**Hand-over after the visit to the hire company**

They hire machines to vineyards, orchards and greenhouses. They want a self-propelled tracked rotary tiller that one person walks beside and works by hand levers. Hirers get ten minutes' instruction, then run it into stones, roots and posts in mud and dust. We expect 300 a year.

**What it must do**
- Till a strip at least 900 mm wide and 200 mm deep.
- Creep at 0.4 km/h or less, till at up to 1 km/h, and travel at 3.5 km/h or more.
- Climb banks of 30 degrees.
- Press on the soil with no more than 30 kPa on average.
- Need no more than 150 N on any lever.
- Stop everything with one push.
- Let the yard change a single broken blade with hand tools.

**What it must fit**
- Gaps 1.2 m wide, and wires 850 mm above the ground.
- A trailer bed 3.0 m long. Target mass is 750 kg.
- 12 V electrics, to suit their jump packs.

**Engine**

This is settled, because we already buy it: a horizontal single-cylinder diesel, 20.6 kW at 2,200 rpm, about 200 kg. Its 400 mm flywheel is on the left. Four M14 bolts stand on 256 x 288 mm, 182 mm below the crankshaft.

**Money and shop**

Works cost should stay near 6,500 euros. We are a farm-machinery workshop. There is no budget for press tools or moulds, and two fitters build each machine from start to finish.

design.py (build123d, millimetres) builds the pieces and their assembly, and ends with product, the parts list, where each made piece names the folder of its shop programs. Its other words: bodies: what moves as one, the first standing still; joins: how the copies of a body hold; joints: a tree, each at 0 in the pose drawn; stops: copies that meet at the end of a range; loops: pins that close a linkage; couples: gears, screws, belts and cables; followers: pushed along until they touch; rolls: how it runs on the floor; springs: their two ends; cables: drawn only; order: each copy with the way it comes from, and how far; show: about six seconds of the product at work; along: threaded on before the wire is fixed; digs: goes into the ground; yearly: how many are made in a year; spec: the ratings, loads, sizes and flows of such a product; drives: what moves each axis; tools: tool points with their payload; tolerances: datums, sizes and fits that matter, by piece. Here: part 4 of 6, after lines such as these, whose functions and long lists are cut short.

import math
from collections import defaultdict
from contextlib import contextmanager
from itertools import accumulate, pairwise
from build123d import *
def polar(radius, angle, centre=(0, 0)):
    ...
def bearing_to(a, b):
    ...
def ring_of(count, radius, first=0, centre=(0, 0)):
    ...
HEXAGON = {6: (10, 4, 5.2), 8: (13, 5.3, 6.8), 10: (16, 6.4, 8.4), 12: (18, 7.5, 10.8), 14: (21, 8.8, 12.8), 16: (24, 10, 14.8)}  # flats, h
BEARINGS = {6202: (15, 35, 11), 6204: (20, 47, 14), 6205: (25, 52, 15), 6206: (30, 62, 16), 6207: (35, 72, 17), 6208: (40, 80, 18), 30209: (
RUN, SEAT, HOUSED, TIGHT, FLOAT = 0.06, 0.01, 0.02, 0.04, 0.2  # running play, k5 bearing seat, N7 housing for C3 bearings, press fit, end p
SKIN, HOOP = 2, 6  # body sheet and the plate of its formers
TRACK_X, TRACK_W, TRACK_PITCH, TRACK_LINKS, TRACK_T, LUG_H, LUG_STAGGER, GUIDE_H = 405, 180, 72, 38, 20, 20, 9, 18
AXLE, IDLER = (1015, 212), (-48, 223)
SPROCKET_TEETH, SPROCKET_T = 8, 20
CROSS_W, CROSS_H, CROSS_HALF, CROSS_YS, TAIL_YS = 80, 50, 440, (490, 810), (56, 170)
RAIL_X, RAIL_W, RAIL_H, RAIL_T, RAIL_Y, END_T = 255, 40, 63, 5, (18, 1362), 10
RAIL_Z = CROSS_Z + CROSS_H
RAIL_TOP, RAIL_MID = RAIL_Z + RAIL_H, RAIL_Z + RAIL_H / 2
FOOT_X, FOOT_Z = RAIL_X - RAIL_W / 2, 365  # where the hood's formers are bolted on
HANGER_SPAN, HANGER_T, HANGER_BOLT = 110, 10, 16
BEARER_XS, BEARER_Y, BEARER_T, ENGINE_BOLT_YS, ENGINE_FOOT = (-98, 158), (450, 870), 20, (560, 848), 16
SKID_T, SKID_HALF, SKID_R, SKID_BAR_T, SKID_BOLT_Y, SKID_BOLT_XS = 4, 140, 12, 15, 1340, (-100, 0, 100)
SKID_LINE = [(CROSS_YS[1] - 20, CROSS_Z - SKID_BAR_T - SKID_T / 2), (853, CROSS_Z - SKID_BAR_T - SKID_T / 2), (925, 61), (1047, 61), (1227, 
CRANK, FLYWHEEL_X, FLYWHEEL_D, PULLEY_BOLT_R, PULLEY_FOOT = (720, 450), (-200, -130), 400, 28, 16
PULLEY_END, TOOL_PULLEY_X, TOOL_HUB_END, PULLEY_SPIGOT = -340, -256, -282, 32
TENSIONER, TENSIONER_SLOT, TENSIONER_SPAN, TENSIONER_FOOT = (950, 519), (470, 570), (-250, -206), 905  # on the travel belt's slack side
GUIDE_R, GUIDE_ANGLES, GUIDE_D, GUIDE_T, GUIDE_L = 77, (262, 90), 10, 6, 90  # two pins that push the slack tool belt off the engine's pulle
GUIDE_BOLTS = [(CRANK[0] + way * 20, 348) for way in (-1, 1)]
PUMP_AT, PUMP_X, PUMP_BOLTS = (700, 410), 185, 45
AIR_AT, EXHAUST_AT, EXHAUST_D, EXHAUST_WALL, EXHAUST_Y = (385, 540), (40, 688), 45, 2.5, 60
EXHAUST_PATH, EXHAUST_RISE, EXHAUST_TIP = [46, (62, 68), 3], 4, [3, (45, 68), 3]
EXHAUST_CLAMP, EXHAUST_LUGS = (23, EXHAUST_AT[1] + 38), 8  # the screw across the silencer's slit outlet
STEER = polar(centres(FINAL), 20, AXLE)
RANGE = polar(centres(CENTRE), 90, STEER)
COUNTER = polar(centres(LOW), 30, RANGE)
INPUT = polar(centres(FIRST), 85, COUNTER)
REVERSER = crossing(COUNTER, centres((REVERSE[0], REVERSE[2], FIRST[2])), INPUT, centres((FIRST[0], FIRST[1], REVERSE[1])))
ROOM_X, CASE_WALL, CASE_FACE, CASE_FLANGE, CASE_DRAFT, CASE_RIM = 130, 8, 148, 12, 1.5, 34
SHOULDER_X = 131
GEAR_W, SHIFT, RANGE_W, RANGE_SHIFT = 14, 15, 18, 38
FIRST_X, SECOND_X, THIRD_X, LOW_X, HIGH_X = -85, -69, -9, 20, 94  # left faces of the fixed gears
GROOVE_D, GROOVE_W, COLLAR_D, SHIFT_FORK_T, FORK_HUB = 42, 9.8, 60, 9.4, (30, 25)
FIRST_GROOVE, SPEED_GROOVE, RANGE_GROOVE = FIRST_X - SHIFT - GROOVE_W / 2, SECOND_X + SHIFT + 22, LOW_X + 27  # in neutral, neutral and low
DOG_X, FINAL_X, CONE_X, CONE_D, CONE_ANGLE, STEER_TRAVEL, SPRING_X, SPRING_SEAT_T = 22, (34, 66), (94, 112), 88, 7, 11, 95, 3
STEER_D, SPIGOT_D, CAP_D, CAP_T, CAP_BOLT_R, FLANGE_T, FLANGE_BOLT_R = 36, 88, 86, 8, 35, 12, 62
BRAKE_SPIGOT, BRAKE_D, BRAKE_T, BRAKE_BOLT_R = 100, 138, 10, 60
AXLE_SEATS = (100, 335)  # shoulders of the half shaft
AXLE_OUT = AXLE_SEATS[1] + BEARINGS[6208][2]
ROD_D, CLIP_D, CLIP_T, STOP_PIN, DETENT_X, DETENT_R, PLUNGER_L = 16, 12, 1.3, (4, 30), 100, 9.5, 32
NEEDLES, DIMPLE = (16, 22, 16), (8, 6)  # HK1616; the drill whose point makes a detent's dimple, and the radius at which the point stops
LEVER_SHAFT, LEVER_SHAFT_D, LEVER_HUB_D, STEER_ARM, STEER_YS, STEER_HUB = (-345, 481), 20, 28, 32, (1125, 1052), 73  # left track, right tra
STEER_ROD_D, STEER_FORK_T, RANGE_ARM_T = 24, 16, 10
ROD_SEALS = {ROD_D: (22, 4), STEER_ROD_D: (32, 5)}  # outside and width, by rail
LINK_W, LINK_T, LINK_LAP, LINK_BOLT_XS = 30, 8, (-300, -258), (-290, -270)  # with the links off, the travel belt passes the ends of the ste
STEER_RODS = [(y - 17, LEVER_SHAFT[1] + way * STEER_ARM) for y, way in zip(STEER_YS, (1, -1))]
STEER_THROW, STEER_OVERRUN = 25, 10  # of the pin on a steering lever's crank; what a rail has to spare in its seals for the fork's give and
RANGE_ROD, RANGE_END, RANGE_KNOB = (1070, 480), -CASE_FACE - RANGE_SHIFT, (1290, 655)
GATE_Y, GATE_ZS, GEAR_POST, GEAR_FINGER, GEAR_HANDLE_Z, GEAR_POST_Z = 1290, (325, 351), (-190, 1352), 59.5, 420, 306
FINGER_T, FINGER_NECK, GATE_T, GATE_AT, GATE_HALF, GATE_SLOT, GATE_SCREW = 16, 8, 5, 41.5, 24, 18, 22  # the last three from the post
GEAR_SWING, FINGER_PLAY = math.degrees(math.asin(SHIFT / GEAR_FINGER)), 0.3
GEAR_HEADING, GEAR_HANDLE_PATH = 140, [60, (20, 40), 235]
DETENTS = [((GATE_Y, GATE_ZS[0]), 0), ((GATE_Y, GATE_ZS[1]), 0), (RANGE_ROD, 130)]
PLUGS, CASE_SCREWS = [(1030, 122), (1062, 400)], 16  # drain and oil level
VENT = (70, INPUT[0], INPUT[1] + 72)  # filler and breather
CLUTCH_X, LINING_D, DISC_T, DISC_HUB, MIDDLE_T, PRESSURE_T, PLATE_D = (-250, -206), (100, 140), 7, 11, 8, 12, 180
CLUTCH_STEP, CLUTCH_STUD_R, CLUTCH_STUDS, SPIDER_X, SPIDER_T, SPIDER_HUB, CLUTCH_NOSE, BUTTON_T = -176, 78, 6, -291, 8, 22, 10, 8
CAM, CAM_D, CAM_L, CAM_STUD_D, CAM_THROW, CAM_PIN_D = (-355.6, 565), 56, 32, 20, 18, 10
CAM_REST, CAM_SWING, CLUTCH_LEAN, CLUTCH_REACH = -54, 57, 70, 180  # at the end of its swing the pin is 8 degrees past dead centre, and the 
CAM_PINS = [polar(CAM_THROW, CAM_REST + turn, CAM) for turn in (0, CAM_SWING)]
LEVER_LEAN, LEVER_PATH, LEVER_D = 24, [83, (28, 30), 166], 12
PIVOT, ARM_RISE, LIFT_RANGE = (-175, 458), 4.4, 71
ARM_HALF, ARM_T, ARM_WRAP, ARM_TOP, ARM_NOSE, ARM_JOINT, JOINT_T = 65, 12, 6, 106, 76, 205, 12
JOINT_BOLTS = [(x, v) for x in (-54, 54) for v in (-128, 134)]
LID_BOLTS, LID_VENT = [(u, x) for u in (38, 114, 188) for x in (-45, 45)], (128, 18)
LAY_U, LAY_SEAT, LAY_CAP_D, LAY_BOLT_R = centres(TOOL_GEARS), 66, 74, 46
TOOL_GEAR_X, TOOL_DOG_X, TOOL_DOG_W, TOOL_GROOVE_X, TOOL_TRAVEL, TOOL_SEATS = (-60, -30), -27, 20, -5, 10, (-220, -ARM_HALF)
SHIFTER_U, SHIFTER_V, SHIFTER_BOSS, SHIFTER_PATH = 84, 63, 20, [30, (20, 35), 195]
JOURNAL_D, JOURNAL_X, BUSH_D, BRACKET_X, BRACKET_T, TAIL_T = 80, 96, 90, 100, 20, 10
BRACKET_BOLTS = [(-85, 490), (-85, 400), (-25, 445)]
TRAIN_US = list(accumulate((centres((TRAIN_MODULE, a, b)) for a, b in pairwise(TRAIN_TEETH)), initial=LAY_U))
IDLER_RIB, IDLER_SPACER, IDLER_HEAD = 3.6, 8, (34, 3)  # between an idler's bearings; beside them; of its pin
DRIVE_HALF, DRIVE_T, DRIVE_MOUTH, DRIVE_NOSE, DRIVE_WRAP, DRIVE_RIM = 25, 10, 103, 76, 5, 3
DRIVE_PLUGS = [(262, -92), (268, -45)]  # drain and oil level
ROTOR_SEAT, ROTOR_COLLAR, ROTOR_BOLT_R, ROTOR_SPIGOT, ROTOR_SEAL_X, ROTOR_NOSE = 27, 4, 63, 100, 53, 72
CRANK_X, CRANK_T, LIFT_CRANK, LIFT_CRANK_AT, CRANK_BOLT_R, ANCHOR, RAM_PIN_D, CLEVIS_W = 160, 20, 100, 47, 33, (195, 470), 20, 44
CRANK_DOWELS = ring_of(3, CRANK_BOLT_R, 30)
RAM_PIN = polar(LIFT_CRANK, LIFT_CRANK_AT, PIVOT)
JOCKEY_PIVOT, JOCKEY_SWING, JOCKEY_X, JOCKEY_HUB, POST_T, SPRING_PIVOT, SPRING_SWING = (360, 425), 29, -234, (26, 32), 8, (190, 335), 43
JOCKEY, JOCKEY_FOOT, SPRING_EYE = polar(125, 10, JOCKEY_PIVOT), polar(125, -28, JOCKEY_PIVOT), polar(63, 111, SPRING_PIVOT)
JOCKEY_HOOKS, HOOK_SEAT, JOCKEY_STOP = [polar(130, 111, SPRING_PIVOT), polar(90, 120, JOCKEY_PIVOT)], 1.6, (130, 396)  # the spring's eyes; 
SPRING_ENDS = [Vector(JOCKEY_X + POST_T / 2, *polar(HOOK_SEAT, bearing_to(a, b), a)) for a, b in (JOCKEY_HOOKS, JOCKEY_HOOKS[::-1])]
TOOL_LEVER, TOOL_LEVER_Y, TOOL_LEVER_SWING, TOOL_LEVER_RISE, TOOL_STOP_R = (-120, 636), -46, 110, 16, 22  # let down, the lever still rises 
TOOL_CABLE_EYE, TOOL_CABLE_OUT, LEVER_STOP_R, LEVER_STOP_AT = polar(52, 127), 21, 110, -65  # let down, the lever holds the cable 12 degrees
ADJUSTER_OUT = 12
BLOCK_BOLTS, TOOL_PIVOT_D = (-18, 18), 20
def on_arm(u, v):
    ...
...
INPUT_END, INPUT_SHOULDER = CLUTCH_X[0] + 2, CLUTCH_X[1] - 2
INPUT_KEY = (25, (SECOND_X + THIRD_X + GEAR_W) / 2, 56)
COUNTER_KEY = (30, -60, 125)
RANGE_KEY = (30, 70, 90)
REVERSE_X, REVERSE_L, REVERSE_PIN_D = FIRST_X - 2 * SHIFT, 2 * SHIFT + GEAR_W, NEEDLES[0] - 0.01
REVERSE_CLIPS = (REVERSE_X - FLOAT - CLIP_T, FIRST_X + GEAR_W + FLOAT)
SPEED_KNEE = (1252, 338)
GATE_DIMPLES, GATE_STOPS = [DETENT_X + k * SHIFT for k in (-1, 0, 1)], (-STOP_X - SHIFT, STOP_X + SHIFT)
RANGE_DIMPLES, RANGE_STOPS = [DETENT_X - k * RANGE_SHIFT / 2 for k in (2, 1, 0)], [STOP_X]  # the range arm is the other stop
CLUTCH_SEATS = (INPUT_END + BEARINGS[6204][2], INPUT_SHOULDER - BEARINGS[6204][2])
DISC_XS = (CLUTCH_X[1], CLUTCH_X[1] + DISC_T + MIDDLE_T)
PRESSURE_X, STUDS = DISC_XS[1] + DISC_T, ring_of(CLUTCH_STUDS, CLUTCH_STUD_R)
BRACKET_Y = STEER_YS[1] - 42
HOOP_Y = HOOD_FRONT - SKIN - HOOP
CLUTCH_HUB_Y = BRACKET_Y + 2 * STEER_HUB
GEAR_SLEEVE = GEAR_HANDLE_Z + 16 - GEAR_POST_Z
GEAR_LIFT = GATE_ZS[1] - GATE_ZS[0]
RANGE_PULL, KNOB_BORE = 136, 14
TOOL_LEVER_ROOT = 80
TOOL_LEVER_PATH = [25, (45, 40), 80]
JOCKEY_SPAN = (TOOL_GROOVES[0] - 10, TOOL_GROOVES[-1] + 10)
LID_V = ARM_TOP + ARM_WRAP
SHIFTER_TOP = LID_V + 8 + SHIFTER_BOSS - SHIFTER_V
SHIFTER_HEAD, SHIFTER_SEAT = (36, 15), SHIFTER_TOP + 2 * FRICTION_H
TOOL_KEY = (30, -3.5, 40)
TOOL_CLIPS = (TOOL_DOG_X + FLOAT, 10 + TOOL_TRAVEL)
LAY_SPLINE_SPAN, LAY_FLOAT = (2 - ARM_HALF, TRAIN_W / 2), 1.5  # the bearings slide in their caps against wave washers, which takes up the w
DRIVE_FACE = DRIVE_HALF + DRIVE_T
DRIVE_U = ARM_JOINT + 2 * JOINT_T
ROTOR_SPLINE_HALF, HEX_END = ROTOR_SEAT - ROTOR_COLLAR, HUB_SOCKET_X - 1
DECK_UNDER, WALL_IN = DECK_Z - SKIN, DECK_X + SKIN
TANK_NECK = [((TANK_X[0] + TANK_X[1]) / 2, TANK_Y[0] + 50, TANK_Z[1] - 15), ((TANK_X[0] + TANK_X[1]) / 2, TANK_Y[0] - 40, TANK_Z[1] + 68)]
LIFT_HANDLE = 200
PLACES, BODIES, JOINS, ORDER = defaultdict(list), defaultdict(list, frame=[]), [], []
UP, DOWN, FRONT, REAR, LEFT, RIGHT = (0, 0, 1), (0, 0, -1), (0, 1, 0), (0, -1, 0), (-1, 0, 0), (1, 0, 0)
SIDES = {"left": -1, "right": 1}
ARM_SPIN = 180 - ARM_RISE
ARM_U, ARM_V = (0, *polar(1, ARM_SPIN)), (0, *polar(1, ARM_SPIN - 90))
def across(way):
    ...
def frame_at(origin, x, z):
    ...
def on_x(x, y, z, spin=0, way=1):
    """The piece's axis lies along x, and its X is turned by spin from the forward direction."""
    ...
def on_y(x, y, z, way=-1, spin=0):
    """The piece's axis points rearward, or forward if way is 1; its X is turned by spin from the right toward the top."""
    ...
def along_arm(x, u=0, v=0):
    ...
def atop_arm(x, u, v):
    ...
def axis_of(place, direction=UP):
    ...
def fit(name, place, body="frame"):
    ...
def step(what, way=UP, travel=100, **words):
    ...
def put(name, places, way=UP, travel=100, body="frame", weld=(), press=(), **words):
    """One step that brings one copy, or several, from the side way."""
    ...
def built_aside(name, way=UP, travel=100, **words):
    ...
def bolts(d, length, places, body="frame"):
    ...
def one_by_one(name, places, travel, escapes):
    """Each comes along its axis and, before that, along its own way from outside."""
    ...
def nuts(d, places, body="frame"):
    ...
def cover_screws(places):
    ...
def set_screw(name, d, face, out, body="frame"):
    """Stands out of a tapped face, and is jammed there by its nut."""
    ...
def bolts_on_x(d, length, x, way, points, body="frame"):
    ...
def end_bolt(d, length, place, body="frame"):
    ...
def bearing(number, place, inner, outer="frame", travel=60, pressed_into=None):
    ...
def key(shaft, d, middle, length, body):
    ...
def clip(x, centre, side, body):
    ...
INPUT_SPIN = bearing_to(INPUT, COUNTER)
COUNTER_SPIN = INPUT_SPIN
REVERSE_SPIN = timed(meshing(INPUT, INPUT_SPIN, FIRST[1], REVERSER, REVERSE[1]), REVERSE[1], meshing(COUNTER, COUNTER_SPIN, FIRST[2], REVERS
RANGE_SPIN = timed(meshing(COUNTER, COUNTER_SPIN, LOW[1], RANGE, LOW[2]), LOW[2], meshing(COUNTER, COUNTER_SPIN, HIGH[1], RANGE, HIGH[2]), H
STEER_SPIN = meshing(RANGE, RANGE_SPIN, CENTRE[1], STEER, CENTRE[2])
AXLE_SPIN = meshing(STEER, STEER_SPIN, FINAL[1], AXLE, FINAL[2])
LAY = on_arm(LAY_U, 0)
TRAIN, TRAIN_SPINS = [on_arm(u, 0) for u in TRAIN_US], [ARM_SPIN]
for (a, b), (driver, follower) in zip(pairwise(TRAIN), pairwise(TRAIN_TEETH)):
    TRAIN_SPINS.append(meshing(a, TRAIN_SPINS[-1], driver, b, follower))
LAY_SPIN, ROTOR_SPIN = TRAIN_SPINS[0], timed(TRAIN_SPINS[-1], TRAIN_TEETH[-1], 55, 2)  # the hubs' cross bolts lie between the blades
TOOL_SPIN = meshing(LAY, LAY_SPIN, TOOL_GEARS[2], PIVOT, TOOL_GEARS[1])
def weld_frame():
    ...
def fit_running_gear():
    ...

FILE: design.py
def fit_final_drive(side, way):
    """Axle tube, half shaft, steering fork and final wheel go into each half of the case."""
    axle, shaft, k = f"{side} axle", on_x(0, *AXLE, AXLE_SPIN, way), (way + 1) // 2
    with built_aside(f"{side} axle tube", across(way), 160):
        housing = put("Axle tube", on_x(0, *AXLE, way=way))
        put("Tube flange", on_x(way * CASE_FACE, *AXLE, FLANGE_SPIN, way), across(-way), weld=[housing])
        put("Axle hanger", on_x(way * (RAIL_X + HANGER_T / 2) - HANGER_T / 2, *AXLE), weld=[housing])
        bearing(6208, on_x(way * AXLE_SEATS[0], *AXLE, way=-way), axle, pressed_into=housing)
        put("Half shaft", shaft, across(way), 400, axle)
        bearing(6208, on_x(way * AXLE_SEATS[1], *AXLE, way=way), axle, travel=110, pressed_into=housing)
        put("Seal 55x80x10", on_x(way * (AXLE_OUT + 3), *AXLE, way=way), across(way), press=[housing])
    one_by_one("Bolt M12x30", [on_x(way * (CASE_FACE + FLANGE_T), *p, way=way) for p in ring_of(4, FLANGE_BOLT_R, FLANGE_SPIN + 45, AXLE)], 32, [(0, *p) for p in ring_of(4, 120, FLANGE_SPIN + 45)])
    with built_aside(f"{side} steering rail", across(-way), 400):
        rail = put("Steering rail", on_x(0, *STEER_RODS[k]), body=f"{side} fork")
        put(f"{side.capitalize()} steering fork", on_x(way * (CONE_X[0] - STEER_FORK_T / 2) - STEER_FORK_T / 2, *STEER), RIGHT, 300, f"{side} fork", weld=[rail])
    put("Final wheel", on_x(way * FINAL_X[0], *AXLE, AXLE_SPIN, way), across(-way), body=axle)
    end_bolt(12, 25, on_x(way * FINAL_X[0], *AXLE, way=-way), axle)

def close_side(side, way):
    """Bearings, caps, steering pinion and brake cup go in from outside."""
    for centre, body in ((RANGE, "range shaft"), (COUNTER, "counter shaft"), (INPUT, "input shaft")):
        bearing(6205, on_x(way * SHOULDER_X, *centre, way=way), body, travel=140)
        if (centre, way) == (INPUT, -1):
            with built_aside("seal cap", LEFT, 130):
                cap = put("Seal cap", on_x(-CASE_FACE, *INPUT, way=-1))
                put("Seal 25x42x6", on_x(1 - CASE_FACE, *INPUT, way=-1), RIGHT, 20, press=[cap])
        else:
            put("Bearing cap", on_x(way * CASE_FACE, *centre, way=way), across(way), 30)
        bolts_on_x(8, 25, way * (CASE_FACE + CAP_T), way, ring_of(3, CAP_BOLT_R, 0, centre))
    put("Steering pinion", on_x(0, *STEER, STEER_SPIN, way), across(way), 160, f"{side} pinion")
    put("Steering spring", on_x(way * SPRING_X, *STEER, way=way), across(way), 70, "steering shaft")
    put("Spring seat", on_x(way * (SHOULDER_X - SPRING_SEAT_T), *STEER, way=way), across(way), 40, "steering shaft")
    with built_aside(f"{side} brake cup", across(way), 70):
        put("Brake cup", on_x(0, *STEER, FLANGE_SPIN, way))
        bearing(6206, on_x(way * STEER_END, *STEER, way=-way), "steering shaft")
    put("Bolt M8x25", [on_x(way * (CASE_FACE + BRAKE_T), *p, way=way) for p in ring_of(4, BRAKE_BOLT_R, FLANGE_SPIN + 45, STEER)], path=[[way * 45, 0, 0], [0, 20, 0], [way * 300, 0, 0]])


def fit_shift_fork(fork, shaft, groove, rail, place, body, hub_side=1):
    centre = tuple(place.position)[1:]
    with built_aside(body, (0, *polar(1, bearing_to(shaft, SPEED_KNEE if fork == "Speed fork" else centre))), 70):
        hub = frame_at((groove + hub_side * SHIFT_FORK_T / 2, *centre), axis_of(place, RIGHT), across(hub_side))
        plate = put(fork, on_x(groove - SHIFT_FORK_T / 2, *shaft), body=body)
        put("Fork hub", hub, across(hub_side), 20, body, weld=[plate])
        put(rail, place, RIGHT, 400, body)
        put("Set screw M8x8", hub * frame_at(((ROD_D - RUN) / 2 + 8, 0, FORK_HUB[1] / 2), UP, RIGHT), axis_of(place, RIGHT), 12, body)


def fit_gear_shafts():
    with built_aside("counter shaft", LEFT, 320):
        shaft = on_x(0, *COUNTER, COUNTER_SPIN)
        put("Counter shaft", shaft, body="counter shaft")
        key(shaft, *COUNTER_KEY, "counter shaft")
    with built_aside("range shaft", LEFT, 360):
        shaft = on_x(0, *RANGE, RANGE_SPIN)
        put("Range shaft", shaft, body="range shaft")
        key(shaft, *RANGE_KEY, "range shaft")
        put("Range cluster", shaft * Pos(0, 0, RANGE_GROOVE), RIGHT, 140, "range cluster")
        fit_shift_fork("Range fork", RANGE, RANGE_GROOVE, "Range rail", on_x(0, *RANGE_ROD, DETENTS[2][1]), "range rail", -1)
    with built_aside("steering shaft", LEFT, 320):
        shaft = on_x(0, *STEER, STEER_SPIN)
        put("Centre wheel", shaft, RIGHT, 180, "steering shaft", press=[put("Steering shaft", shaft, body="steering shaft")])
    with built_aside("input shaft", LEFT, 320):
        shaft = on_x(0, *INPUT, INPUT_SPIN)
        put("Input shaft", shaft, body="input shaft")
        key(shaft, *INPUT_KEY, "input shaft")
        put("Input cluster", shaft, RIGHT, 230, "input shaft")
        put("Input spacer", shaft * Pos(0, 0, THIRD_X + GEAR_W), RIGHT, 150, "input shaft")
    with built_aside("speed cluster", LEFT, 460):
        put("Speed cluster", on_x(SPEED_GROOVE + SHIFT, *COUNTER, COUNTER_SPIN), body="speed cluster")
        fit_shift_fork("Speed fork", COUNTER, SPEED_GROOVE + SHIFT, "Gate rail", on_x(SHIFT, GATE_Y, GATE_ZS[0]), "speed rail")
    with built_aside("first wheel", LEFT, 460):
        put("First wheel", on_x(FIRST_GROOVE, *COUNTER, COUNTER_SPIN), body="first wheel")
        fit_shift_fork("First fork", COUNTER, FIRST_GROOVE, "Gate rail", on_x(0, GATE_Y, GATE_ZS[1]), "first rail")


def fit_clutch():
    shaft, studs = on_x(0, *INPUT, INPUT_SPIN), ring_of(CLUTCH_STUDS, CLUTCH_STUD_R, 0, INPUT)
    put("Pressure plate", on_x(PRESSURE_X, *INPUT), LEFT, body="release")
    put("Clutch disc", shaft * Pos(0, 0, DISC_XS[1]), LEFT, body="inner disc")
    put("Middle plate", on_x(DISC_XS[0] + DISC_T, *INPUT), LEFT, body="middle plate")
    put("Clutch disc", shaft * Pos(0, 0, DISC_XS[0]), LEFT, body="outer disc")
    with built_aside("clutch pulley", LEFT, 70):
        put("Clutch pulley", on_x(0, *INPUT), body="clutch pulley")
        bearing(6204, on_x(CLUTCH_SEATS[1], *INPUT), "input shaft", "clutch pulley")
        put("Clutch spacer", on_x(CLUTCH_SEATS[0], *INPUT), LEFT, 50, "input shaft")
        bearing(6204, on_x(CLUTCH_SEATS[0], *INPUT, way=-1), "input shaft", "clutch pulley")
    end_bolt(8, 16, on_x(INPUT_END, *INPUT, way=-1), "input shaft")
    put("Clutch sleeve", [on_x(SPIDER_X, *p) for p in studs], LEFT, 120, "release")
    put("Clutch spring", [on_x(SPIDER_X, *p) for p in studs], LEFT, 50, "clutch pulley")
    with built_aside("spider", LEFT, 30):
        put("Clutch spider", on_x(SPIDER_X, *INPUT, way=-1), body="release")
        bearing(6204, on_x(SPIDER_X - SPIDER_HUB + BEARINGS[6204][2], *INPUT, way=-1), "release", "release")
        put("Release button", on_x(SPIDER_X - SPIDER_HUB, *INPUT, way=-1), LEFT, 30, "release", press=[BODIES["release"][-2]])
        face = SPIDER_X - SPIDER_HUB - BUTTON_T
        STOPS["release"] = set_screw("Bolt M8x25", 8, on_x(face, *INPUT, way=-1), face - LEVER_SHAFT[0] - CLUTCH_NOSE - HEXAGON[8][1], "release")
    bolts_on_x(8, 130, SPIDER_X - SPIDER_T, -1, studs, "release")


RAILS, RAIL_BARS = ("speed rail", "first rail", "range rail"), ("Gate rail-1", "Gate rail-2", "Range rail-1")
RAIL_PINS = {}


def finish_rails():
    """Seals, stop pins and detents."""
    for side, way in SIDES.items():
        for d, rails in RAIL_HOLES.items():
            outer, width = ROD_SEALS[d]
            put(f"Seal {d}x{outer}x{width}", [on_x(way * (CASE_FACE - width), *p, way=way) for p in rails], across(way), 170, press=[f"{side.capitalize()} case half-1"])
    for rail, bar, (centre, side), places in zip(RAILS, RAIL_BARS, DETENTS, ([x + SHIFT for x in GATE_STOPS], GATE_STOPS, RANGE_STOPS)):
        out = (0, *polar(1, side))
        RAIL_PINS[rail] = put("Dowel 4x30", [frame_at((x, *polar(-STOP_PIN[1] / 2, side, centre)), RIGHT, out) for x in places], out, 40, rail, press=[bar])
        step([fit("Plunger", frame_at((DETENT_X, *polar(DETENT_R - 1, side, centre)), RIGHT, out)), fit("Plunger ball", Pos(DETENT_X, *polar(DETENT_R, side, centre)), f"{rail} ball")], out, 40)


def fit_gearbox():
    with built_aside("gearbox", FRONT, 560):
        case = put("Right case half", on_x(0, *AXLE))
        put("Dowel 8x20", [on_x(-10, *p) for p in CASE_DOWELS], LEFT, 30, press=[case])
        put("Sealing ring", [on_x(CASE_FACE, *p) for p in PLUGS], RIGHT, 20)
        bolts_on_x(12, 16, CASE_FACE + 1.5, 1, PLUGS)
        fit_final_drive("right", 1)
        close_side("right", 1)
        fit_gear_shafts()
        with built_aside("left half", LEFT, 560):
            case = put("Left case half", on_x(0, *AXLE))
            put("Reverse pin", on_x(0, *REVERSER), RIGHT, press=[case])
            clip(REVERSE_CLIPS[0], REVERSER, 0, "frame")
            with built_aside("reverse idler", RIGHT, 130):
                idler = put("Reverse idler", on_x(REVERSE_X, *REVERSER, REVERSE_SPIN), body="reverse idler")
                for x, way in ((REVERSE_X + 0.5, -1), (REVERSE_X + REVERSE_L - NEEDLES[2] - 0.5, 1)):
                    put("Needle bearing", on_x(x, *REVERSER), across(way), 20, "reverse idler", press=[idler])
            clip(REVERSE_CLIPS[1], REVERSER, 0, "frame")
            fit_final_drive("left", -1)
        put("Socket screw M8x25", [on_x(-CASE_FLANGE, *p, way=-1) for p in CASE_BOLTS], LEFT, 30)
        close_side("left", -1)
        finish_rails()
        put("Range arm", on_x(RANGE_END - RANGE_ARM_T, *RANGE_ROD), LEFT, body="range rail")
        bolts_on_x(8, 20, RANGE_END - RANGE_ARM_T, -1, [RANGE_ROD], "range rail")
        fit_clutch()
    put("Breather", Pos(*VENT), UP, 20)
    for side, way in SIDES.items():
        points = [(AXLE[0] + k * HANGER_SPAN / 2, RAIL_MID) for k in (-1, 1)]
        bolts_on_x(HANGER_BOLT, 40, way * (RAIL_X + HANGER_T), way, points)
        one_by_one(f"Locknut M{HANGER_BOLT}", [on_x(way * (RAIL_X - RAIL_T), *p, way=-way) for p in points], 40, [(0, 0, 120), (0, 0, 120)])
        with built_aside(f"{side} sprocket", across(way), 130):
            hub = put("Sprocket hub", on_x(way * AXLE_OUT, *AXLE, AXLE_SPIN, way), body=f"{side} axle")
            put("Sprocket rim", on_x(way * TRACK_X - SPROCKET_T / 2, *AXLE, TRACK_STATIONS[0][1]), across(way), 50, f"{side} axle", weld=[hub])
        end_bolt(12, 25, on_x(way * SPROCKET_END, *AXLE, way=way), f"{side} axle")
        put("Rubber track", on_x(way * TRACK_X, *AXLE), in_place="wound")


def fit_roller(name, centre, face, way, span, body):
    """A belt roller on an axle that stands out from face."""
    roller = f"{name.lower()} roller"
    put(f"{name} axle", on_x(face, *centre, way=way), across(way), 20, body)
    with built_aside(roller, across(way)):
        put(f"{name} roller", on_x(span[0], *centre), body=roller)
        bearing(6202, on_x(span[0] + BEARINGS[6202][2], *centre, way=-1), body, roller)
        put(f"{name} spacer", on_x(span[0] + BEARINGS[6202][2], *centre), RIGHT, 80, body)
        bearing(6202, on_x(span[1] - BEARINGS[6202][2], *centre), body, roller)
    end_bolt(6, 12, on_x(span[way > 0], *centre, way=way), body)


def fit_engine():
    step([fit("Engine", Pos(0, *CRANK)), fit("Flywheel", on_x(0, *CRANK), "crank"), fit("Air cleaner", Pos(*AIR_AT, CRANK[1] - 30) * Rot(0, 0, 90))], UP, 500)
    for x in BEARER_XS:
        for y in ENGINE_BOLT_YS:
            under_starter, under_intake = x < 0 and y > CRANK[0], x > 0 and y < CRANK[0]
            way_in = [[0, 0, 291], [0, -200, 0]] * under_starter + [[0, 0, 70], [95, 0, 0], [0, 70, 0]] * under_intake + [[0, 0, 500]]
            put("Bolt M14x35", Pos(x, y, RAIL_Z + BEARER_T + ENGINE_FOOT), path=way_in)
    put("Engine pulley", on_x(0, *CRANK), LEFT, 30, "crank")
    put("Bolt M12x35", [on_x(FLYWHEEL_X[0] - PULLEY_FOOT, *p, way=-1) for p in ring_of(3, PULLEY_BOLT_R, 0, CRANK)], LEFT, 170, "crank")
    with built_aside("belt tensioner", UP, 150):
        fit_roller("Tensioner", TENSIONER, -RAIL_X, 1, TENSIONER_SPAN, "frame")
    end_bolt(8, 25, on_x(-RAIL_X - POST_T, *TENSIONER, way=-1))
    put("Travel belt", on_x(0, *CRANK), in_place="wound")
    for (side, way), (y, z) in zip(SIDES.items(), STEER_RODS):
        put("Steering link", on_y(0, y - LINK_T * (way > 0), z, way), REAR, 20, f"{side} fork")
        bolts(8, 20, [on_y(x, y - LINK_T, z) for x in LINK_BOLT_XS], f"{side} fork")
    with built_aside("belt guides", LEFT, 110):
        plate = put("Guide plate", on_x(-RAIL_X - GUIDE_T, *CRANK))
        put("Belt guide", [on_x(-RAIL_X, *polar(GUIDE_R, angle, CRANK), way=-1) for angle in GUIDE_ANGLES], LEFT, 20, weld=[plate])
    bolts_on_x(8, 16, -RAIL_X - GUIDE_T, -1, GUIDE_BOLTS)
    put("Pump", on_x(PUMP_X, *PUMP_AT), RIGHT, 30)
    bolts_on_x(8, 25, PUMP_X + 12, 1, [(PUMP_AT[0] + way * PUMP_BOLTS, PUMP_AT[1]) for way in (-1, 1)])


def fit_gear_case():
    face, flange = ARM_HALF + ARM_T, frame_at((0, *on_arm(ARM_JOINT, 0)), RIGHT, ARM_U)
    wrap = put("Arm wrap", along_arm(0), body="lift")
    sides = [put("Arm side", along_arm(way * (ARM_HALF + ARM_T / 2) + ARM_T / 2), across(way), 30, "lift", weld=[wrap]) for way in (-1, 1)]
    put("Arm flange", flange, ARM_U, 30, "lift", weld=[wrap, *sides])
    shaft, tool_shaft = on_x(0, *LAY, LAY_SPIN), on_x(0, *PIVOT, TOOL_SPIN)

    def lay_cap(way):
        with built_aside(f"lay cap {way + 2}", across(way), 40):
            put("Lay cap", on_x(0, *LAY, ARM_SPIN, way), body="lift")
            put("Wave washer", on_x(way * (LAY_SEAT + BEARINGS[6206][2]), *LAY, way=way), across(-way), 30, "lift")
            bearing(6206, on_x(way * (LAY_SEAT + BEARINGS[6206][2]), *LAY, way=-way), "lay shaft", "lift")
        bolts_on_x(8, 20, way * (face + 10), way, ring_of(4, LAY_BOLT_R, ARM_SPIN + 45, LAY), "lift")

    def fill_left_trunnion(journal):
        bearing(6207, on_x(TOOL_SEATS[1] - BEARINGS[6207][2], *PIVOT), "tool shaft", "lift", pressed_into=journal)
        put("Tool shaft", tool_shaft, RIGHT, 240, "tool shaft")
        bearing(6206, on_x(TOOL_SEATS[0], *PIVOT, way=-1), "tool shaft", "lift", 90, journal)
        put("Seal 45x62x8", on_x(TOOL_SEATS[0] - 20, *PIVOT, way=-1), LEFT, 60, "lift", press=[journal])
        put("Tool pinion", tool_shaft, RIGHT, 100, "tool pinion")
        put("Circlip", tool_shaft * Pos(0, 0, TOOL_CLIPS[0] + 0.05), body="tool shaft", in_place="opened")
        key(tool_shaft, *TOOL_KEY, "tool shaft")
        put("Dog collar", tool_shaft, RIGHT, 70, "dog collar")
        put("Circlip", tool_shaft * Pos(0, 0, TOOL_CLIPS[1]), body="tool shaft", in_place="opened")

    lay_cap(1)
    put("Lay spacer", shaft * Pos(0, 0, LAY_SPLINE_SPAN[1]), body="lay shaft", path=[[-10, 0, 0], list(Vector(ARM_U) * 160)])
    put("Lay pinion", shaft, ARM_U, 180, "lay shaft")
    put("Tool wheel", shaft, ARM_U, 200, "lay shaft")
    put("Lay shaft", shaft, LEFT, 180, "lay shaft")
    put("Lay collar", shaft * Pos(0, 0, -LAY_SEAT), LEFT, 40, "lay shaft")
    lay_cap(-1)
    for side, way, spin in (("right", 1, LIFT_CRANK_AT), ("left", -1, ARM_SPIN)):
        with built_aside(f"{side} trunnion", across(way), 240):
            journal = put(f"{side.capitalize()} trunnion", on_x(0, *PIVOT, spin, way), body="lift")
            put("Tube flange", on_x(way * face, *PIVOT, ARM_SPIN, way), across(-way), 40, "lift", weld=[journal])
            if way < 0:
                fill_left_trunnion(journal)
        bolts_on_x(12, 25, way * (face + FLANGE_T), way, ring_of(4, FLANGE_BOLT_R, ARM_SPIN + 45, PIVOT), "lift")
        with built_aside(f"{side} bracket", across(way), 200):
            bracket = put("Pivot bracket", on_x(way * (BRACKET_X + BRACKET_T / 2) - BRACKET_T / 2, *PIVOT))
            put("Trunnion bush", on_x(way * (JOURNAL_X + FLOAT), *PIVOT, way=way), across(-way), 40, press=[bracket])
    put("Dowel 8x26", [on_x(CRANK_X - 12, *PIVOT, LIFT_CRANK_AT) * Pos(*p) for p in CRANK_DOWELS], RIGHT, 20, "lift", press=["Right trunnion-1"])
    put("Lift crank", on_x(CRANK_X, *PIVOT, LIFT_CRANK_AT), RIGHT, 30, "lift")
    bolts_on_x(8, 35, CRANK_X + CRANK_T, 1, ring_of(6, CRANK_BOLT_R, LIFT_CRANK_AT, PIVOT), "lift")


SHIFTER = atop_arm(TOOL_GROOVE_X, SHIFTER_U, SHIFTER_V)


def fit_shifter():
    with built_aside("shifter", path=[list(Vector(ARM_V) * 20), list(Vector(ARM_U) * 66), list(Vector(ARM_V) * 100)]):
        spindle = put("Shifter shaft", SHIFTER, body="shifter")
        lever = put("Shifter arm", SHIFTER * Rot(0, 0, 180), axis_of(SHIFTER, DOWN), 20, "shifter", weld=[spindle])
        put("Dowel 10x50", SHIFTER * Pos(-SHIFTER_U, 0, GROOVE_D / 2 + 0.5 - SHIFTER_V), ARM_V, 60, "shifter", press=[lever])
        put("O-ring", SHIFTER * Pos(0, 0, SHIFTER_TOP - SHIFTER_BOSS / 2), ARM_V, 40, "shifter")
    with built_aside("arm lid", ARM_V, 60):
        lid = put("Arm lid", atop_arm(0, 0, LID_V), body="lift")
        put("Shifter boss", SHIFTER * Pos(0, 0, SHIFTER_TOP - SHIFTER_BOSS), ARM_V, 20, "lift", weld=[lid])
    bolts(6, 16, [atop_arm(x, u, LID_V + 8) for u, x in LID_BOLTS], "lift")
    put("Breather", atop_arm(LID_VENT[1], LID_VENT[0], LID_V + 8), ARM_V, 20, "lift")
    head = SHIFTER * Pos(0, 0, SHIFTER_SEAT)
    put("Disc spring", SHIFTER * Pos(0, 0, SHIFTER_TOP), ARM_V, 30, "shifter")
    put("Disc spring", head * Rot(180, 0, 0), ARM_V, 30, "shifter")
    with built_aside("shifter handle", ARM_V, 30):
        hub = put("Shifter head", head, body="shifter")
        start = head * frame_at((0, -SHIFTER_HEAD[0] / 2, SHIFTER_HEAD[1] / 2), REAR, LEFT)
        put("Shifter handle", start, LEFT, 30, "shifter", weld=[hub])
        fit_grip("Ball knob", start, SHIFTER_PATH, 0, None, "shifter")
    end_bolt(6, 12, head * Pos(0, 0, SHIFTER_HEAD[1]), "shifter")


def fit_grip(name, start, path, depth, handle, body):
    """On the end of a rod that leaves start along path: a grip is pushed on to the handle, a knob is screwed on."""
    _, end, heading = trail((0, 0), 0, path)
    place = start * frame_at((*polar(-depth, heading, end), 0), UP, (*polar(1, heading), 0))
    put(name, place, axis_of(place), depth + 25, body, press=[handle] if handle else ())


def fit_idler(k, way_in):
    body, centre = f"idler {k}", TRAIN[k]
    with built_aside(body, way_in, TRAIN_US[k] - ARM_JOINT + 110):
        gear = put("Large idler" if k == 1 else "Small idler", on_x(0, *centre, TRAIN_SPINS[k]), body=body)
        for way in (-1, 1):
            bearing("NJ205", on_x(way * IDLER_RIB / 2, *centre, way=way), "lift", body, pressed_into=gear)
            put("Idler spacer", on_x(way * (IDLER_RIB / 2 + BEARINGS["NJ205"][2]), *centre, way=way), across(way), 20, "lift")
    put("Idler pin", on_x(0, *centre), LEFT, 80, "lift")
    end_bolt(8, 16, on_x(DRIVE_FACE, *centre), "lift")
    IDLER_GEARS[k] = gear


def fit_drive_case():
    shaft = on_x(0, *ROTOR, ROTOR_SPIN)
    flange = frame_at((0, *on_arm(ARM_JOINT + JOINT_T, 0)), RIGHT, ARM_U)
    mouth, housings = axis_of(flange, DOWN), {}
    wrap = put("Drive case wrap", along_arm(DRIVE_HALF), body="lift")
    sides = [put("Drive case side", along_arm(way * (DRIVE_HALF + DRIVE_T / 2) + DRIVE_T / 2), across(way), 30, "lift", weld=[wrap]) for way in (-1, 1)]
    put("Drive case flange", flange, mouth, 30, "lift", weld=[wrap, *sides])
    for way in (1, -1):
        if way < 0:
            put("Rotor collar", on_x(ROTOR_SPLINE_HALF, *ROTOR), LEFT, body="rotor")
            put("Rotor wheel", shaft, mouth, 480, "rotor")
            put("Rotor shaft", shaft, LEFT, 200, "rotor")
            put("Rotor collar", on_x(-ROTOR_SEAT, *ROTOR), LEFT, 140, "rotor")
        with built_aside(f"rotor housing {way + 2}", across(way), 140):
            housings[way] = put("Rotor housing", on_x(0, *ROTOR, ARM_SPIN, way), body="lift")
            bearing(30209, on_x(way * (ROTOR_SEAT + BEARINGS[30209][2]), *ROTOR, way=-way), "rotor", "lift", pressed_into=housings[way])
            JOINS.append([BODIES["rotor"][-1], "Rotor shaft-1", "press"])
        bolts_on_x(8, 20, way * (DRIVE_FACE + 10), way, ring_of(6, ROTOR_BOLT_R, ARM_SPIN + 30, ROTOR), "lift")
        plugs = [on_arm(*p) for p in DRIVE_PLUGS]
        put("Sealing ring", [on_x(way * DRIVE_FACE, *p, way=way) for p in plugs], across(way), 20, "lift")
        bolts_on_x(12, 12, way * (DRIVE_FACE + 1.5), way, plugs, "lift")
    for way, housing in housings.items():  # the seals follow both bearings, so that a sleeve backs each cone through the housing's nose as it is pressed
        for x in (ROTOR_SEAL_X, ROTOR_SEAL_X + 8):
            put("Seal 45x62x8", on_x(way * x, *ROTOR, way=way), across(way), 100, "lift", press=[housing])
    for k in (3, 2, 1):
        fit_idler(k, mouth)


def fit_arm():
    with built_aside("arm", REAR, 300):
        fit_gear_case()
        fit_shifter()
        with built_aside("drive case", ARM_U, 90):
            fit_drive_case()
        bolts(12, 25, [frame_at((x, *on_arm(DRIVE_U, v)), RIGHT, ARM_U) for x, v in JOINT_BOLTS], "lift")
    for way in (-1, 1):
        bolts_on_x(12, 30, way * (BRACKET_X + BRACKET_T + TAIL_T), way, BRACKET_BOLTS)
    put("Tool pulley", on_x(0, *PIVOT, TOOL_SPIN), LEFT, 60, "tool shaft")
    end_bolt(12, 25, on_x(TOOL_HUB_END, *PIVOT, way=-1), "tool shaft")
    middle, line = CRANK_X + CRANK_T / 2, bearing_to(ANCHOR, RAM_PIN)
    step([fit("Ram barrel", on_x(middle, *ANCHOR, line), "ram barrel"), fit("Ram rod", on_x(middle, *RAM_PIN, line + 180), "ram rod")], UP, 120)
    for centre, body in ((ANCHOR, "frame"), (RAM_PIN, "lift")):
        put("Ram pin", on_x(middle + CLEVIS_W / 2, *centre, way=-1), RIGHT, 50, body)
        end_bolt(8, 16, on_x(middle - CLEVIS_W / 2 - 0.4, *centre, way=-1), body)


def fit_jockey():
    hub_x = POST_T - RAIL_X + FLOAT
    with built_aside("jockey", RIGHT, 40):
        hub = put("Jockey hub", on_x(hub_x, *JOCKEY_PIVOT), body="jockey")
        put("Jockey arm", on_x(JOCKEY_X, *JOCKEY_PIVOT), RIGHT, 30, "jockey", weld=[hub])
        fit_roller("Jockey", JOCKEY, JOCKEY_X, -1, JOCKEY_SPAN, "jockey")
        bolts_on_x(8, 20, JOCKEY_X + POST_T, 1, [JOCKEY], "jockey")
    with built_aside("spring lever", RIGHT, 40):
        hub = put("Jockey hub", on_x(hub_x, *SPRING_PIVOT), body="spring lever")
        put("Spring lever", on_x(JOCKEY_X, *SPRING_PIVOT), RIGHT, 30, "spring lever", weld=[hub])
    for centre in (JOCKEY_PIVOT, SPRING_PIVOT):
        end_bolt(8, 16, on_x(hub_x + JOCKEY_HUB[1] + FLOAT, *centre))
    set_screw("Cable adjuster", 8, on_y(JOCKEY_X + POST_T / 2, JOCKEY_STOP[0] - POST_T, JOCKEY_STOP[1]), ADJUSTER_OUT)
    put("Jockey spring", frame_at(SPRING_ENDS[0], RIGHT, SPRING_ENDS[1] - SPRING_ENDS[0]), RIGHT, 30)


def fit_supplies():
    put("Oil tank", Location(), UP, 200)
    bolts_on_x(8, 20, -RAIL_X, -1, OIL_TANK_BOLTS)
    floor, ends = TRAY_Z + TRAY_T, [BATTERY_AT[0] + way * BATTERY_BOLTS for way in (-1, 1)]
    put("Fuse box", on_y(FUSE_BOX_AT[0], TRAY_Y[0], FUSE_BOX_AT[1]), REAR, 20)
    cover_screws([on_y(FUSE_BOX_AT[0] + way * FUSE_BOX_BOLTS, TRAY_Y[0] - 4, FUSE_BOX_AT[1]) for way in (-1, 1)])
    put("Battery", Pos(*BATTERY_AT, floor), RIGHT, 280)
    put("Battery rod", [Pos(x, BATTERY_AT[1], TRAY_Z + BATTERY_ROD) for x in ends], UP, 220)
    put("Battery bar", Pos(*BATTERY_AT, floor + BATTERY[2]), UP, 60)
    nuts(6, [Pos(x, BATTERY_AT[1], floor + BATTERY[2] + 4) for x in ends])
    put("Fender", Pos(0, BATTERY_AT[1], FENDER_Z), UP, 150)
    for y, way in zip(TRAY_Y, (-1, 1)):
        cover_screws([on_y(x, y + way * SKIN, FENDER_Z - FENDER_DROP, way) for x in FENDER_BOLT_XS])


def fit_tiller():
    for side, way in SIDES.items():
        hub_place = on_x(way * HUB_X[0], *ROTOR, ROTOR_SPIN, way)
        with built_aside(f"{side} rotor", across(way), 160):
            hub = put("Rotor hub", hub_place, body="rotor")
            put("Wrap cup", hub_place, across(-way), 20, "rotor", weld=[hub])
            pipe = put("Rotor tube", on_x(way * HUB_SOCKET_X, *ROTOR, way=way), across(way), 30, "rotor", weld=[hub])
            for x, angle, hand in BLADES:
                if x * way > 0:
                    place = on_x(x, *ROTOR, angle, -1)
                    socket, carrier = ("Hub socket", hub) if abs(x) < HUB_X[1] else ("Blade socket", pipe)
                    put(socket, place, axis_of(place, RIGHT), 30, "rotor", weld=[carrier])
                    put("Left blade" if hand < 0 else "Right blade", place, axis_of(place, RIGHT), 60, "rotor")
                    bolts(10, 30, [place * Pos(BLADE_BOLT_R, 0, SOCKET_H / 2)], "rotor")
                    nuts(10, [place * frame_at((BLADE_BOLT_R, 0, -SOCKET_H / 2), RIGHT, DOWN)], "rotor")
        through = [hub_place * frame_at((0, k * HUB_D / 2, HUB_BOLT_X - HUB_X[0]), RIGHT, (0, k, 0)) for k in (1, -1)]
        bolts(10, 80, through[:1], "rotor")
        nuts(10, through[1:], "rotor")
    with built_aside("tiller hood", (0, *polar(1, 81)), 420):
        hood = put("Tiller hood", on_x(0, *COWL), body="lift")
        for way in (-1, 1):
            put("Tiller end plate", on_x(way * (COWL_HALF - COWL_T / 2) - COWL_T / 2, *COWL), across(way), 20, "lift", weld=[hood])
        beam = put("Tiller beam", on_x(-COWL_BEAM_HALF, *polar(COWL_R + COWL_BEAM / 2, COWL_BEAM_AT, COWL), COWL_BEAM_AT), UP, 60, "lift", weld=[hood])
        put("Tiller lug", [on_x(way * (DRIVE_FACE + LUG_T / 2) - LUG_T / 2, *COWL) for way in (-1, 1)], (0, *polar(1, COWL_BEAM_AT - 45)), 80, "lift", weld=[hood, beam])
        hinges = [(way * FLAP_HINGE_X, way) for way in (-1, 1)]
        put("Flap knuckle", [on_x(x + way * FLAP_SPRING_L / 2, *FLAP_PIN, way=way) for x, way in hinges], UP, 30, "lift", weld=[hood])
        with built_aside("flap", REAR, 60):
            flap = put("Flap", frame_at((0, *polar(KNUCKLE_D / 2, FLAP_AT + 90, FLAP_PIN)), (0, *polar(1, FLAP_AT)), (0, *polar(1, FLAP_AT + 90))), body="flap")
            put("Flap knuckle", [on_x(x - way * FLAP_SPRING_L / 2, *FLAP_PIN, way=-way) for x, way in hinges], UP, 30, "flap", weld=[flap])
        put("Flap spring", [on_x(x, *FLAP_PIN) for x, _ in hinges], UP, 30, "lift")
        for x, way in hinges:
            bolts_on_x(8, 110, x + way * (FLAP_SPRING_L / 2 + KNUCKLE_L), way, [FLAP_PIN], "lift")
            nuts(8, [on_x(x - way * (FLAP_SPRING_L / 2 + KNUCKLE_L + FLOAT), *FLAP_PIN, way=-way)], "lift")
    for way in (-1, 1):
        bolts_on_x(10, 16, way * (DRIVE_FACE + LUG_T), way, COWL_BOLTS, "lift")


LID_HINGE = (LID_HALF + 1, HOOD_TOP + math.sqrt(6**2 - 1))


def lid_at(y):
    return "rear lid" if y < LID_SEAM else "front lid"


LEVER_PIVOT = on_y(TOOL_LEVER[0], TOOL_LEVER_Y, TOOL_LEVER[1])
LEVER_STOP = LEVER_PIVOT * Rot(0, 0, LEVER_STOP_AT)

def fit_hood():
    with built_aside("hood", UP, 480):
        hoops = [put("Rear hoop", on_y(0, SKIN + HOOP, 0))]
        shoulders = [put(f"{side.capitalize()} shoulder", Pos(way * HOOD_HALF, SKIN, HOOD_HEM), across(way), weld=hoops) for side, way in SIDES.items()]
        hoops.append(put("Front hoop", on_y(0, HOOP_Y + HOOP, 0), FRONT, 20, weld=shoulders))
        put("Clutch stud", on_y(CAM[0], HOOP_Y + HOOP - 0.5, CAM[1]), FRONT, 40, weld=hoops[1:])
        put("Lid strip", Pos(0, LID_SEAM, HOOD_TOP - SKIN - 3), DOWN, 20, weld=shoulders)
        ledge = put("Deck ledge", Pos(-HOOD_HALF, 0, DECK_UNDER - LEDGE_T), LEFT, 20, weld=shoulders[:1])
        angle = put("Deck angle", on_y(WALL_IN, ANGLE_REAR, DECK_UNDER, 1), LEFT, 60, weld=hoops[1:])
        put("Deck bearer", [Pos(WALL_IN + ANGLE_W, y, DECK_UNDER - LEDGE_T) for y in DECK_BEARER_YS], UP, 20, weld=[ledge, angle])
        put("Lever bracket", on_y(LEVER_SHAFT[0], BRACKET_Y, LEVER_SHAFT[1]), DOWN, 60, weld=[ledge, angle])
        with built_aside("side wall", DOWN, 420):
            wall = put("Side wall", Pos(DECK_X, 0, BOX_BOTTOM))
            rib = put("Wall rib", Pos(0, 0, WALL_STAY_TOP), RIGHT, 20, weld=[wall])
            gusset = put("Keeper gusset", on_y(WALL_IN, KEEPER_AT[0] + RIB_T / 2, WALL_STAY_TOP + RIB_T), RIGHT, 60, weld=[wall, rib])
            put("Belt keeper", frame_at((KEEPER_TIP[0], KEEPER_AT[0], KEEPER_TIP[1]), LEFT, REAR), RIGHT, 120, weld=[gusset])
            put("Wall gusset", Pos(0, 0, DECK_UNDER - LEDGE_T - RIB_T), RIGHT, 20, weld=[wall])
            step([fit("Lift valve", Location()), fit("Lift handle", Pos(*LIFT_LEVER), "lift lever")], RIGHT, 30)
            bolts_on_x(10, 12, DECK_X, -1, VALVE_BOLTS)
        cover_screws([on_x(DECK_X, *p, way=-1) for p in SIDE_SCREWS])
        cover_screws([frame_at((GUSSET_BOLT_X, DECK_BEARER_YS[0], DECK_UNDER - LEDGE_T - RIB_T), RIGHT, DOWN)])
        put("Rear wall", on_y(0, SKIN, 0), REAR, 20)
        cover_screws([on_y(x, 0, z) for x, z in WALL_SCREWS])
        with built_aside("lever block", REAR, 20):
            lever_block = put("Lever block", on_y(TOOL_LEVER[0], 0, TOOL_LEVER[1]))
            put("Lever cable stop", LEVER_STOP, DOWN, 20, weld=[lever_block])
            set_screw("Cable adjuster", 8, LEVER_STOP * frame_at((LEVER_STOP_R, 0, TOOL_CABLE_OUT), FRONT, RIGHT), ADJUSTER_OUT)
        bolts(8, 20, [on_y(TOOL_LEVER[0] + x, SKIN + HOOP, TOOL_LEVER[1], 1) for x in BLOCK_BOLTS])
        put("Dowel 8x24", LEVER_PIVOT * Pos(-TOOL_STOP_R, 0, -14), REAR, 30, press=[lever_block])
        with built_aside("tool lever", REAR, 30):
            plate = put("Tool lever plate", LEVER_PIVOT * Pos(0, 0, 1), body="tool lever")
            start = LEVER_PIVOT * Rot(0, 0, -TOOL_LEVER_RISE) * frame_at((-TOOL_LEVER_ROOT, 0, 5), LEFT, FRONT)
            handle = put("Tool lever rod", start, axis_of(start, RIGHT), 30, "tool lever", weld=[plate])
            fit_grip("Long grip", start, TOOL_LEVER_PATH, 77, handle, "tool lever")
            set_screw("Bolt M8x25", 8, LEVER_PIVOT * Pos(*TOOL_CABLE_EYE, 9), 17, "tool lever")
        put("Pivot bush", LEVER_PIVOT, REAR, 20)
        bolts(10, 25, [LEVER_PIVOT * Pos(0, 0, 12)])
    bolts(10, 16, [on_y(way * FOOT_X, SKIN, FOOT_Z) for way in (-1, 1)])
    cover_screws([on_x(DECK_X, *p, way=-1) for p in LOW_SCREWS])
    bolts(6, 16, [Pos(RIB_BOLT_X, WALL_STAY_YS[0], WALL_STAY_TOP + RIB_T)])
    put("Tool belt", on_x(0, *CRANK), in_place="wound")
    with built_aside("exhaust", REAR):
        outlet = frame_at((EXHAUST_AT[0], EXHAUST_Y, EXHAUST_AT[1]), REAR, UP) * Rot(EXHAUST_RISE, 0, 0)
        _, seam, heading = trail((0, 0), 0, EXHAUST_PATH)
        elbow, tip = put("Exhaust elbow", outlet), outlet * Pos(*seam) * Rot(0, 0, heading) * Rot(-90, 0, 0)
        put("Exhaust tip", tip, axis_of(tip, RIGHT), 20, weld=[elbow])
    JOINS.append([elbow, "Engine-1", "clamp"])
    bolts_on_x(6, 25, EXHAUST_AT[0] + EXHAUST_LUGS, 1, [EXHAUST_CLAMP])
    nuts(6, [on_x(EXHAUST_AT[0] - EXHAUST_LUGS, *EXHAUST_CLAMP, way=-1)])
    return shoulders


def on_lever_shaft(front, spin=0):
    return on_y(LEVER_SHAFT[0], front, LEVER_SHAFT[1], spin=spin)


CAM_BACK = HOOP_Y - CAM_L


def fit_levers():
    way_in, handles = {"path": [[-60, 0, 0], [0, 0, 320]]}, {}
    with built_aside("clutch lever", path=[[0, -30, 0], [0, 0, 200]]):
        cam = put("Clutch cam", on_y(CAM[0], HOOP_Y - FLOAT, CAM[1], spin=CAM_REST), body="clutch lever")
        x, z = polar(CAM_D / 2, CLUTCH_LEAN, CAM)
        start = on_y(x, CAM_BACK + LEVER_D / 2 + 1, z, spin=CLUTCH_LEAN)
        handles["clutch lever"] = start, [CLUTCH_REACH - CAM_D / 2], put("Clutch rod", start * frame_at((0, 0, 0), UP, RIGHT), UP, 30, "clutch lever", weld=[cam])
    for k, side in reversed(list(enumerate(SIDES))):
        body, heading = f"{side} lever", 90 - LEVER_LEAN
        with built_aside(body, path=[[0, 0, SIDES[side] * 14], *way_in["path"]]):
            hub = put("Steering hub", on_y(LEVER_SHAFT[0], BRACKET_Y + (1 - k) * STEER_HUB + FLOAT / 2, LEVER_SHAFT[1], 1), body=body)
            place = on_lever_shaft(STEER_RODS[k][0] - LINK_T - 1, 180 * k)
            crank = put("Steering crank", place, REAR, 40, body, weld=[hub])
            x, z = polar(LEVER_HUB_D / 2, heading, LEVER_SHAFT)
            start = on_y(x, STEER_YS[k], z, spin=heading)
            handles[body] = start, LEVER_PATH, put("Lever rod", start, UP, 30, body, weld=[hub])
            put("Dowel 8x20", place * Pos(0, STEER_THROW, -12), REAR, 25, body, press=[crank])
    with built_aside("clutch crank", **way_in):
        hub = put("Clutch hub", on_y(LEVER_SHAFT[0], CLUTCH_HUB_Y + FLOAT / 2, LEVER_SHAFT[1], 1), body="clutch crank")
        put("Clutch finger", on_lever_shaft(INPUT[0] + 4), REAR, 100, "clutch crank", weld=[hub])
        put("Clutch crank", on_lever_shaft(CAM_BACK - 0.5, bearing_to(LEVER_SHAFT, CAM_PINS[0]) - 90), FRONT, 50, "clutch crank", weld=[hub])
    put("Lever shaft", on_y(LEVER_SHAFT[0], BRACKET_Y, LEVER_SHAFT[1], 1), FRONT, 380)
    bolts(10, 20, [on_y(LEVER_SHAFT[0], BRACKET_Y - HOOP, LEVER_SHAFT[1])])
    put("Dowel 10x24", on_y(CAM_PINS[0][0], CAM_BACK + 14, CAM_PINS[0][1]), body="clutch lever", press=[cam], path=[[0, -30, 0], [0, 0, 200]])
    post = Pos(*GEAR_POST, GEAR_POST_Z)
    with built_aside("gear lever", FRONT, 120):
        put("Gear post", post)
        with built_aside("gear sleeve", UP, 180):
            collar = put("Gear sleeve", post, body="gear lever")
            put("Gear finger", Pos(*GEAR_POST, GATE_ZS[0] - FINGER_T / 2) * Rot(0, 0, GEAR_SWING - 90), DOWN, 40, "gear lever", weld=[collar])
            out = (*polar(1, GEAR_HEADING + GEAR_SWING), 0)
            start = frame_at((*polar(12, GEAR_HEADING + GEAR_SWING, GEAR_POST), GEAR_HANDLE_Z), out, (out[1], -out[0], 0))
            handle = put("Gear handle", start, out, 20, "gear lever", weld=[collar])
        STOPS["gear lever"] = end_bolt(8, 16, post * Pos(0, 0, GEAR_SLEEVE + GEAR_LIFT))
        put("Gear gate", post, (*polar(1, GEAR_SWING - 90), 0), 90)
    under = post * frame_at((0, 0, -GATE_T - 8), RIGHT, DOWN)
    bolts(10, 30, [under])
    bolts(6, 12, [under * Pos(0, GATE_SCREW)])
    rising = Vector(axis_of(start, (*polar(1, GEAR_HANDLE_PATH[1][0]), 0)))
    with built_aside("front panel", path=[list(Vector(out) * 30), list(rising * 300)]):
        panel = put("Front panel", on_y(0, HOOD_FRONT, 0))
        put("Visor", frame_at((0, HOOD_FRONT, DECK_Z), LEFT, FRONT), FRONT, 20, weld=[panel])
    fit_grip("Grip", start, GEAR_HANDLE_PATH, 54, handle, "gear lever")
    return handles


def fit_covers(shoulders, handles):
    cover_screws([on_y(x, HOOD_FRONT, z, 1) for x, z in FRONT_SCREWS])
    bolts(10, 20, [on_y(way * FOOT_X, HOOD_FRONT, FOOT_Z, 1) for way in (-1, 1)])
    put("Head lamp", [on_y(way * LAMP_X, HOOD_FRONT, LAMP_Z, 1) for way in (-1, 1)], FRONT, 50)
    for way in (-1, 1):
        put("Lamp nut", on_y(way * LAMP_X, HOOD_FRONT - SKIN, LAMP_Z), path=[[0, -36, 0], [-way * 80, 0, 0], [0, 0, 150]])
    with built_aside("guard", LEFT, 260):
        put("Guard wrap", on_x(GUARD_X[0] + SKIN, *PIVOT), RIGHT, 20, weld=[put("Guard cheek", on_x(GUARD_X[0], *PIVOT))])
    bolts(8, 16, [on_y(GUARD_BOLT_X, DECK_REAR - SKIN, z) for z in GUARD_BOLT_ZS])
    nuts(8, [on_y(GUARD_BOLT_X, DECK_REAR + SKIN, z, 1) for z in GUARD_BOLT_ZS])
    put("Rear deck", Pos(0, 0, DECK_UNDER), UP, 150)
    put("Front deck", Pos(0, 0, DECK_UNDER), path=[[0, 0, 104], [10, 0, 16], [0, 0, 60]])
    cover_screws([Pos(*p, DECK_Z) for p in DECK_SCREWS])
    for body, (start, path, handle) in handles.items():
        fit_grip("Grip", start, path, 54, handle, body)
    fit_grip("Grip", frame_at(LIFT_LEVER, UP, FRONT), [LIFT_HANDLE], 54, "Lift handle-1", "lift lever")
    from_inside = {"path": [[90, 0, 0], [0, 0, 150]]}
    for name, y in SWITCHES.items():
        put(name, on_x(-HOOD_HALF, y, SWITCH_Z, way=-1), LEFT, 50)
        put("Panel nut", on_x(SKIN - HOOD_HALF, y, SWITCH_Z), **from_inside)
    base = on_x(-HOOD_HALF, *THROTTLE_AT, 180, -1)
    step([fit("Throttle base", base), fit("Throttle lever", base * Pos(0, THROTTLE_PIVOT, 18), "throttle")], LEFT, 20)
    bolts(8, 16, [base * Pos(0, 0, 4)])
    put("Locknut M8", on_x(SKIN - HOOD_HALF, *THROTTLE_AT), **from_inside)
    put("Grommet", on_x(-HOOD_HALF, *THROTTLE_HOLE), LEFT, 10)
    start = on_x(RANGE_END - RANGE_ARM_T, *RANGE_KNOB, way=-1)
    put("Range pull", start, LEFT, 90, "range rail")
    bolts_on_x(6, 20, RANGE_END, 1, [RANGE_KNOB], "range rail")
    fit_grip("Ball knob", start * frame_at((0, 0, 0), UP, RIGHT), [RANGE_PULL], 0, None, "range rail")
    step([fit("Fuel tank", Location()), fit("Fuel cap", frame_at(TANK_NECK[1], RIGHT, Vector(TANK_NECK[1]) - Vector(TANK_NECK[0])))], RIGHT, 60)
    bolts_on_x(10, 16, RAIL_X + 4, 1, [(y, z) for y in TANK_BOLT_YS for z in (TANK_BOLT_Z, TANK_BOLT_Z - 150)])
    lids = {body: put(body.capitalize(), Pos(0, y, HOOD_TOP - SKIN), UP, 20, body) for body, y in (("rear lid", 0), ("front lid", LID_SEAM))}
    for k, y in enumerate(HINGE_YS):
        place = on_y(LID_HINGE[0], y, LID_HINGE[1], (-1) ** k)
        pin, socket = fit("Hinge pin", place), fit("Hinge socket", place, lid_at(y))
        step([pin, socket], UP, 20)
        JOINS.extend([[pin, shoulders[1], "weld"], [socket, lids[lid_at(y)], "weld"]])
    for k, y in enumerate(LATCH_YS):
        place = Pos(LATCH_X, y, HOOD_TOP)
        put("Latch keeper", place, UP, 20, weld=shoulders[:1])
        base = fit("Latch base", place, lid_at(y))
        moving = [fit(name, place, f"latch {k + 1}") for name in ("Latch lever", "Latch loop")]
        step([base, *moving], UP, 30)
        JOINS.extend([[base, lids[lid_at(y)], "weld"], [*moving, "crimp"]])


def fit_skid():
    put("Skid plate", Location(), DOWN, 50)
    bolts(10, 16, [frame_at((x, CROSS_YS[1], SKID_LINE[0][1] - SKID_T / 2), RIGHT, DOWN) for x in SKID_BOLT_XS])
    bolts(10, 25, [frame_at((way * FOOT_X, SKID_BOLT_Y, RAIL_Z - SKID_T), RIGHT, DOWN) for way in (-1, 1)])
    for way in (-1, 1):
        put("Locknut M10", Pos(way * FOOT_X, SKID_BOLT_Y, RAIL_Z + RAIL_T), path=[[0, 0, 20], [-way * 50, 0, 0]])


STOPS, IDLER_GEARS = {}, {}
weld_frame()
fit_running_gear()
fit_gearbox()
fit_arm()
fit_engine()
fit_jockey()
fit_supplies()
fit_covers(fit_hood(), fit_levers())
fit_tiller()
fit_skid()


def copies(name, piece):
    return [place * piece for place in PLACES[name]]


if __name__ == "__main__":
    assembly = Compound(children=[
        *copies("Cross member", make_cross_member()),  # Cross member
        *copies("Frame rail", make_frame_rail()),  # Frame rail
        *copies("Tail member", make_tail_member()),  # Tail member
        *copies("Track beam", make_track_beam()),  # Track beam
        *copies("Track plate", make_track_plate()),  # Track plate
        *copies("Tension guide", make_tension_guide()),  # Tension guide
        *copies("Tension plate", make_tension_plate()),  # Tension plate
        *copies("Rail end", make_rail_end()),  # Rail end
        *copies("Tail plate", make_tail_plate()),  # Tail plate
        *copies("Engine bearer", make_engine_bearer()),  # Engine bearer
        *copies("Ram anchor", make_ram_anchor()),  # Ram anchor
        *copies("Jockey post", make_jockey_post()),  # Jockey post
        *copies("Jockey stud", make_jockey_stud()),  # Jockey stud
        *copies("Jockey cable stop", make_jockey_cable_stop()),  # Jockey cable stop
        *copies("Guide lug", make_guide_lug()),  # Guide lug
        *copies("Wall stay", make_wall_stay()),  # Wall stay
        *copies("Skid bar", make_skid_bar()),  # Skid bar
        *copies("Tensioner post", make_tensioner_post()),  # Tensioner post
        *copies("Gear lever lug", make_gear_lever_lug()),  # Gear lever lug
        *copies("Tank post", make_tank_post()),  # Tank post
        *copies("Tray riser", make_tray_riser()),  # Tray riser
        *copies("Battery tray", make_battery_tray()),  # Battery tray
        *copies("Battery wall", make_battery_wall()),  # Battery wall
        *copies("Wheel axle", make_wheel_axle()),  # Wheel axle
        *copies("Track roller", make_track_roller()),  # Track roller
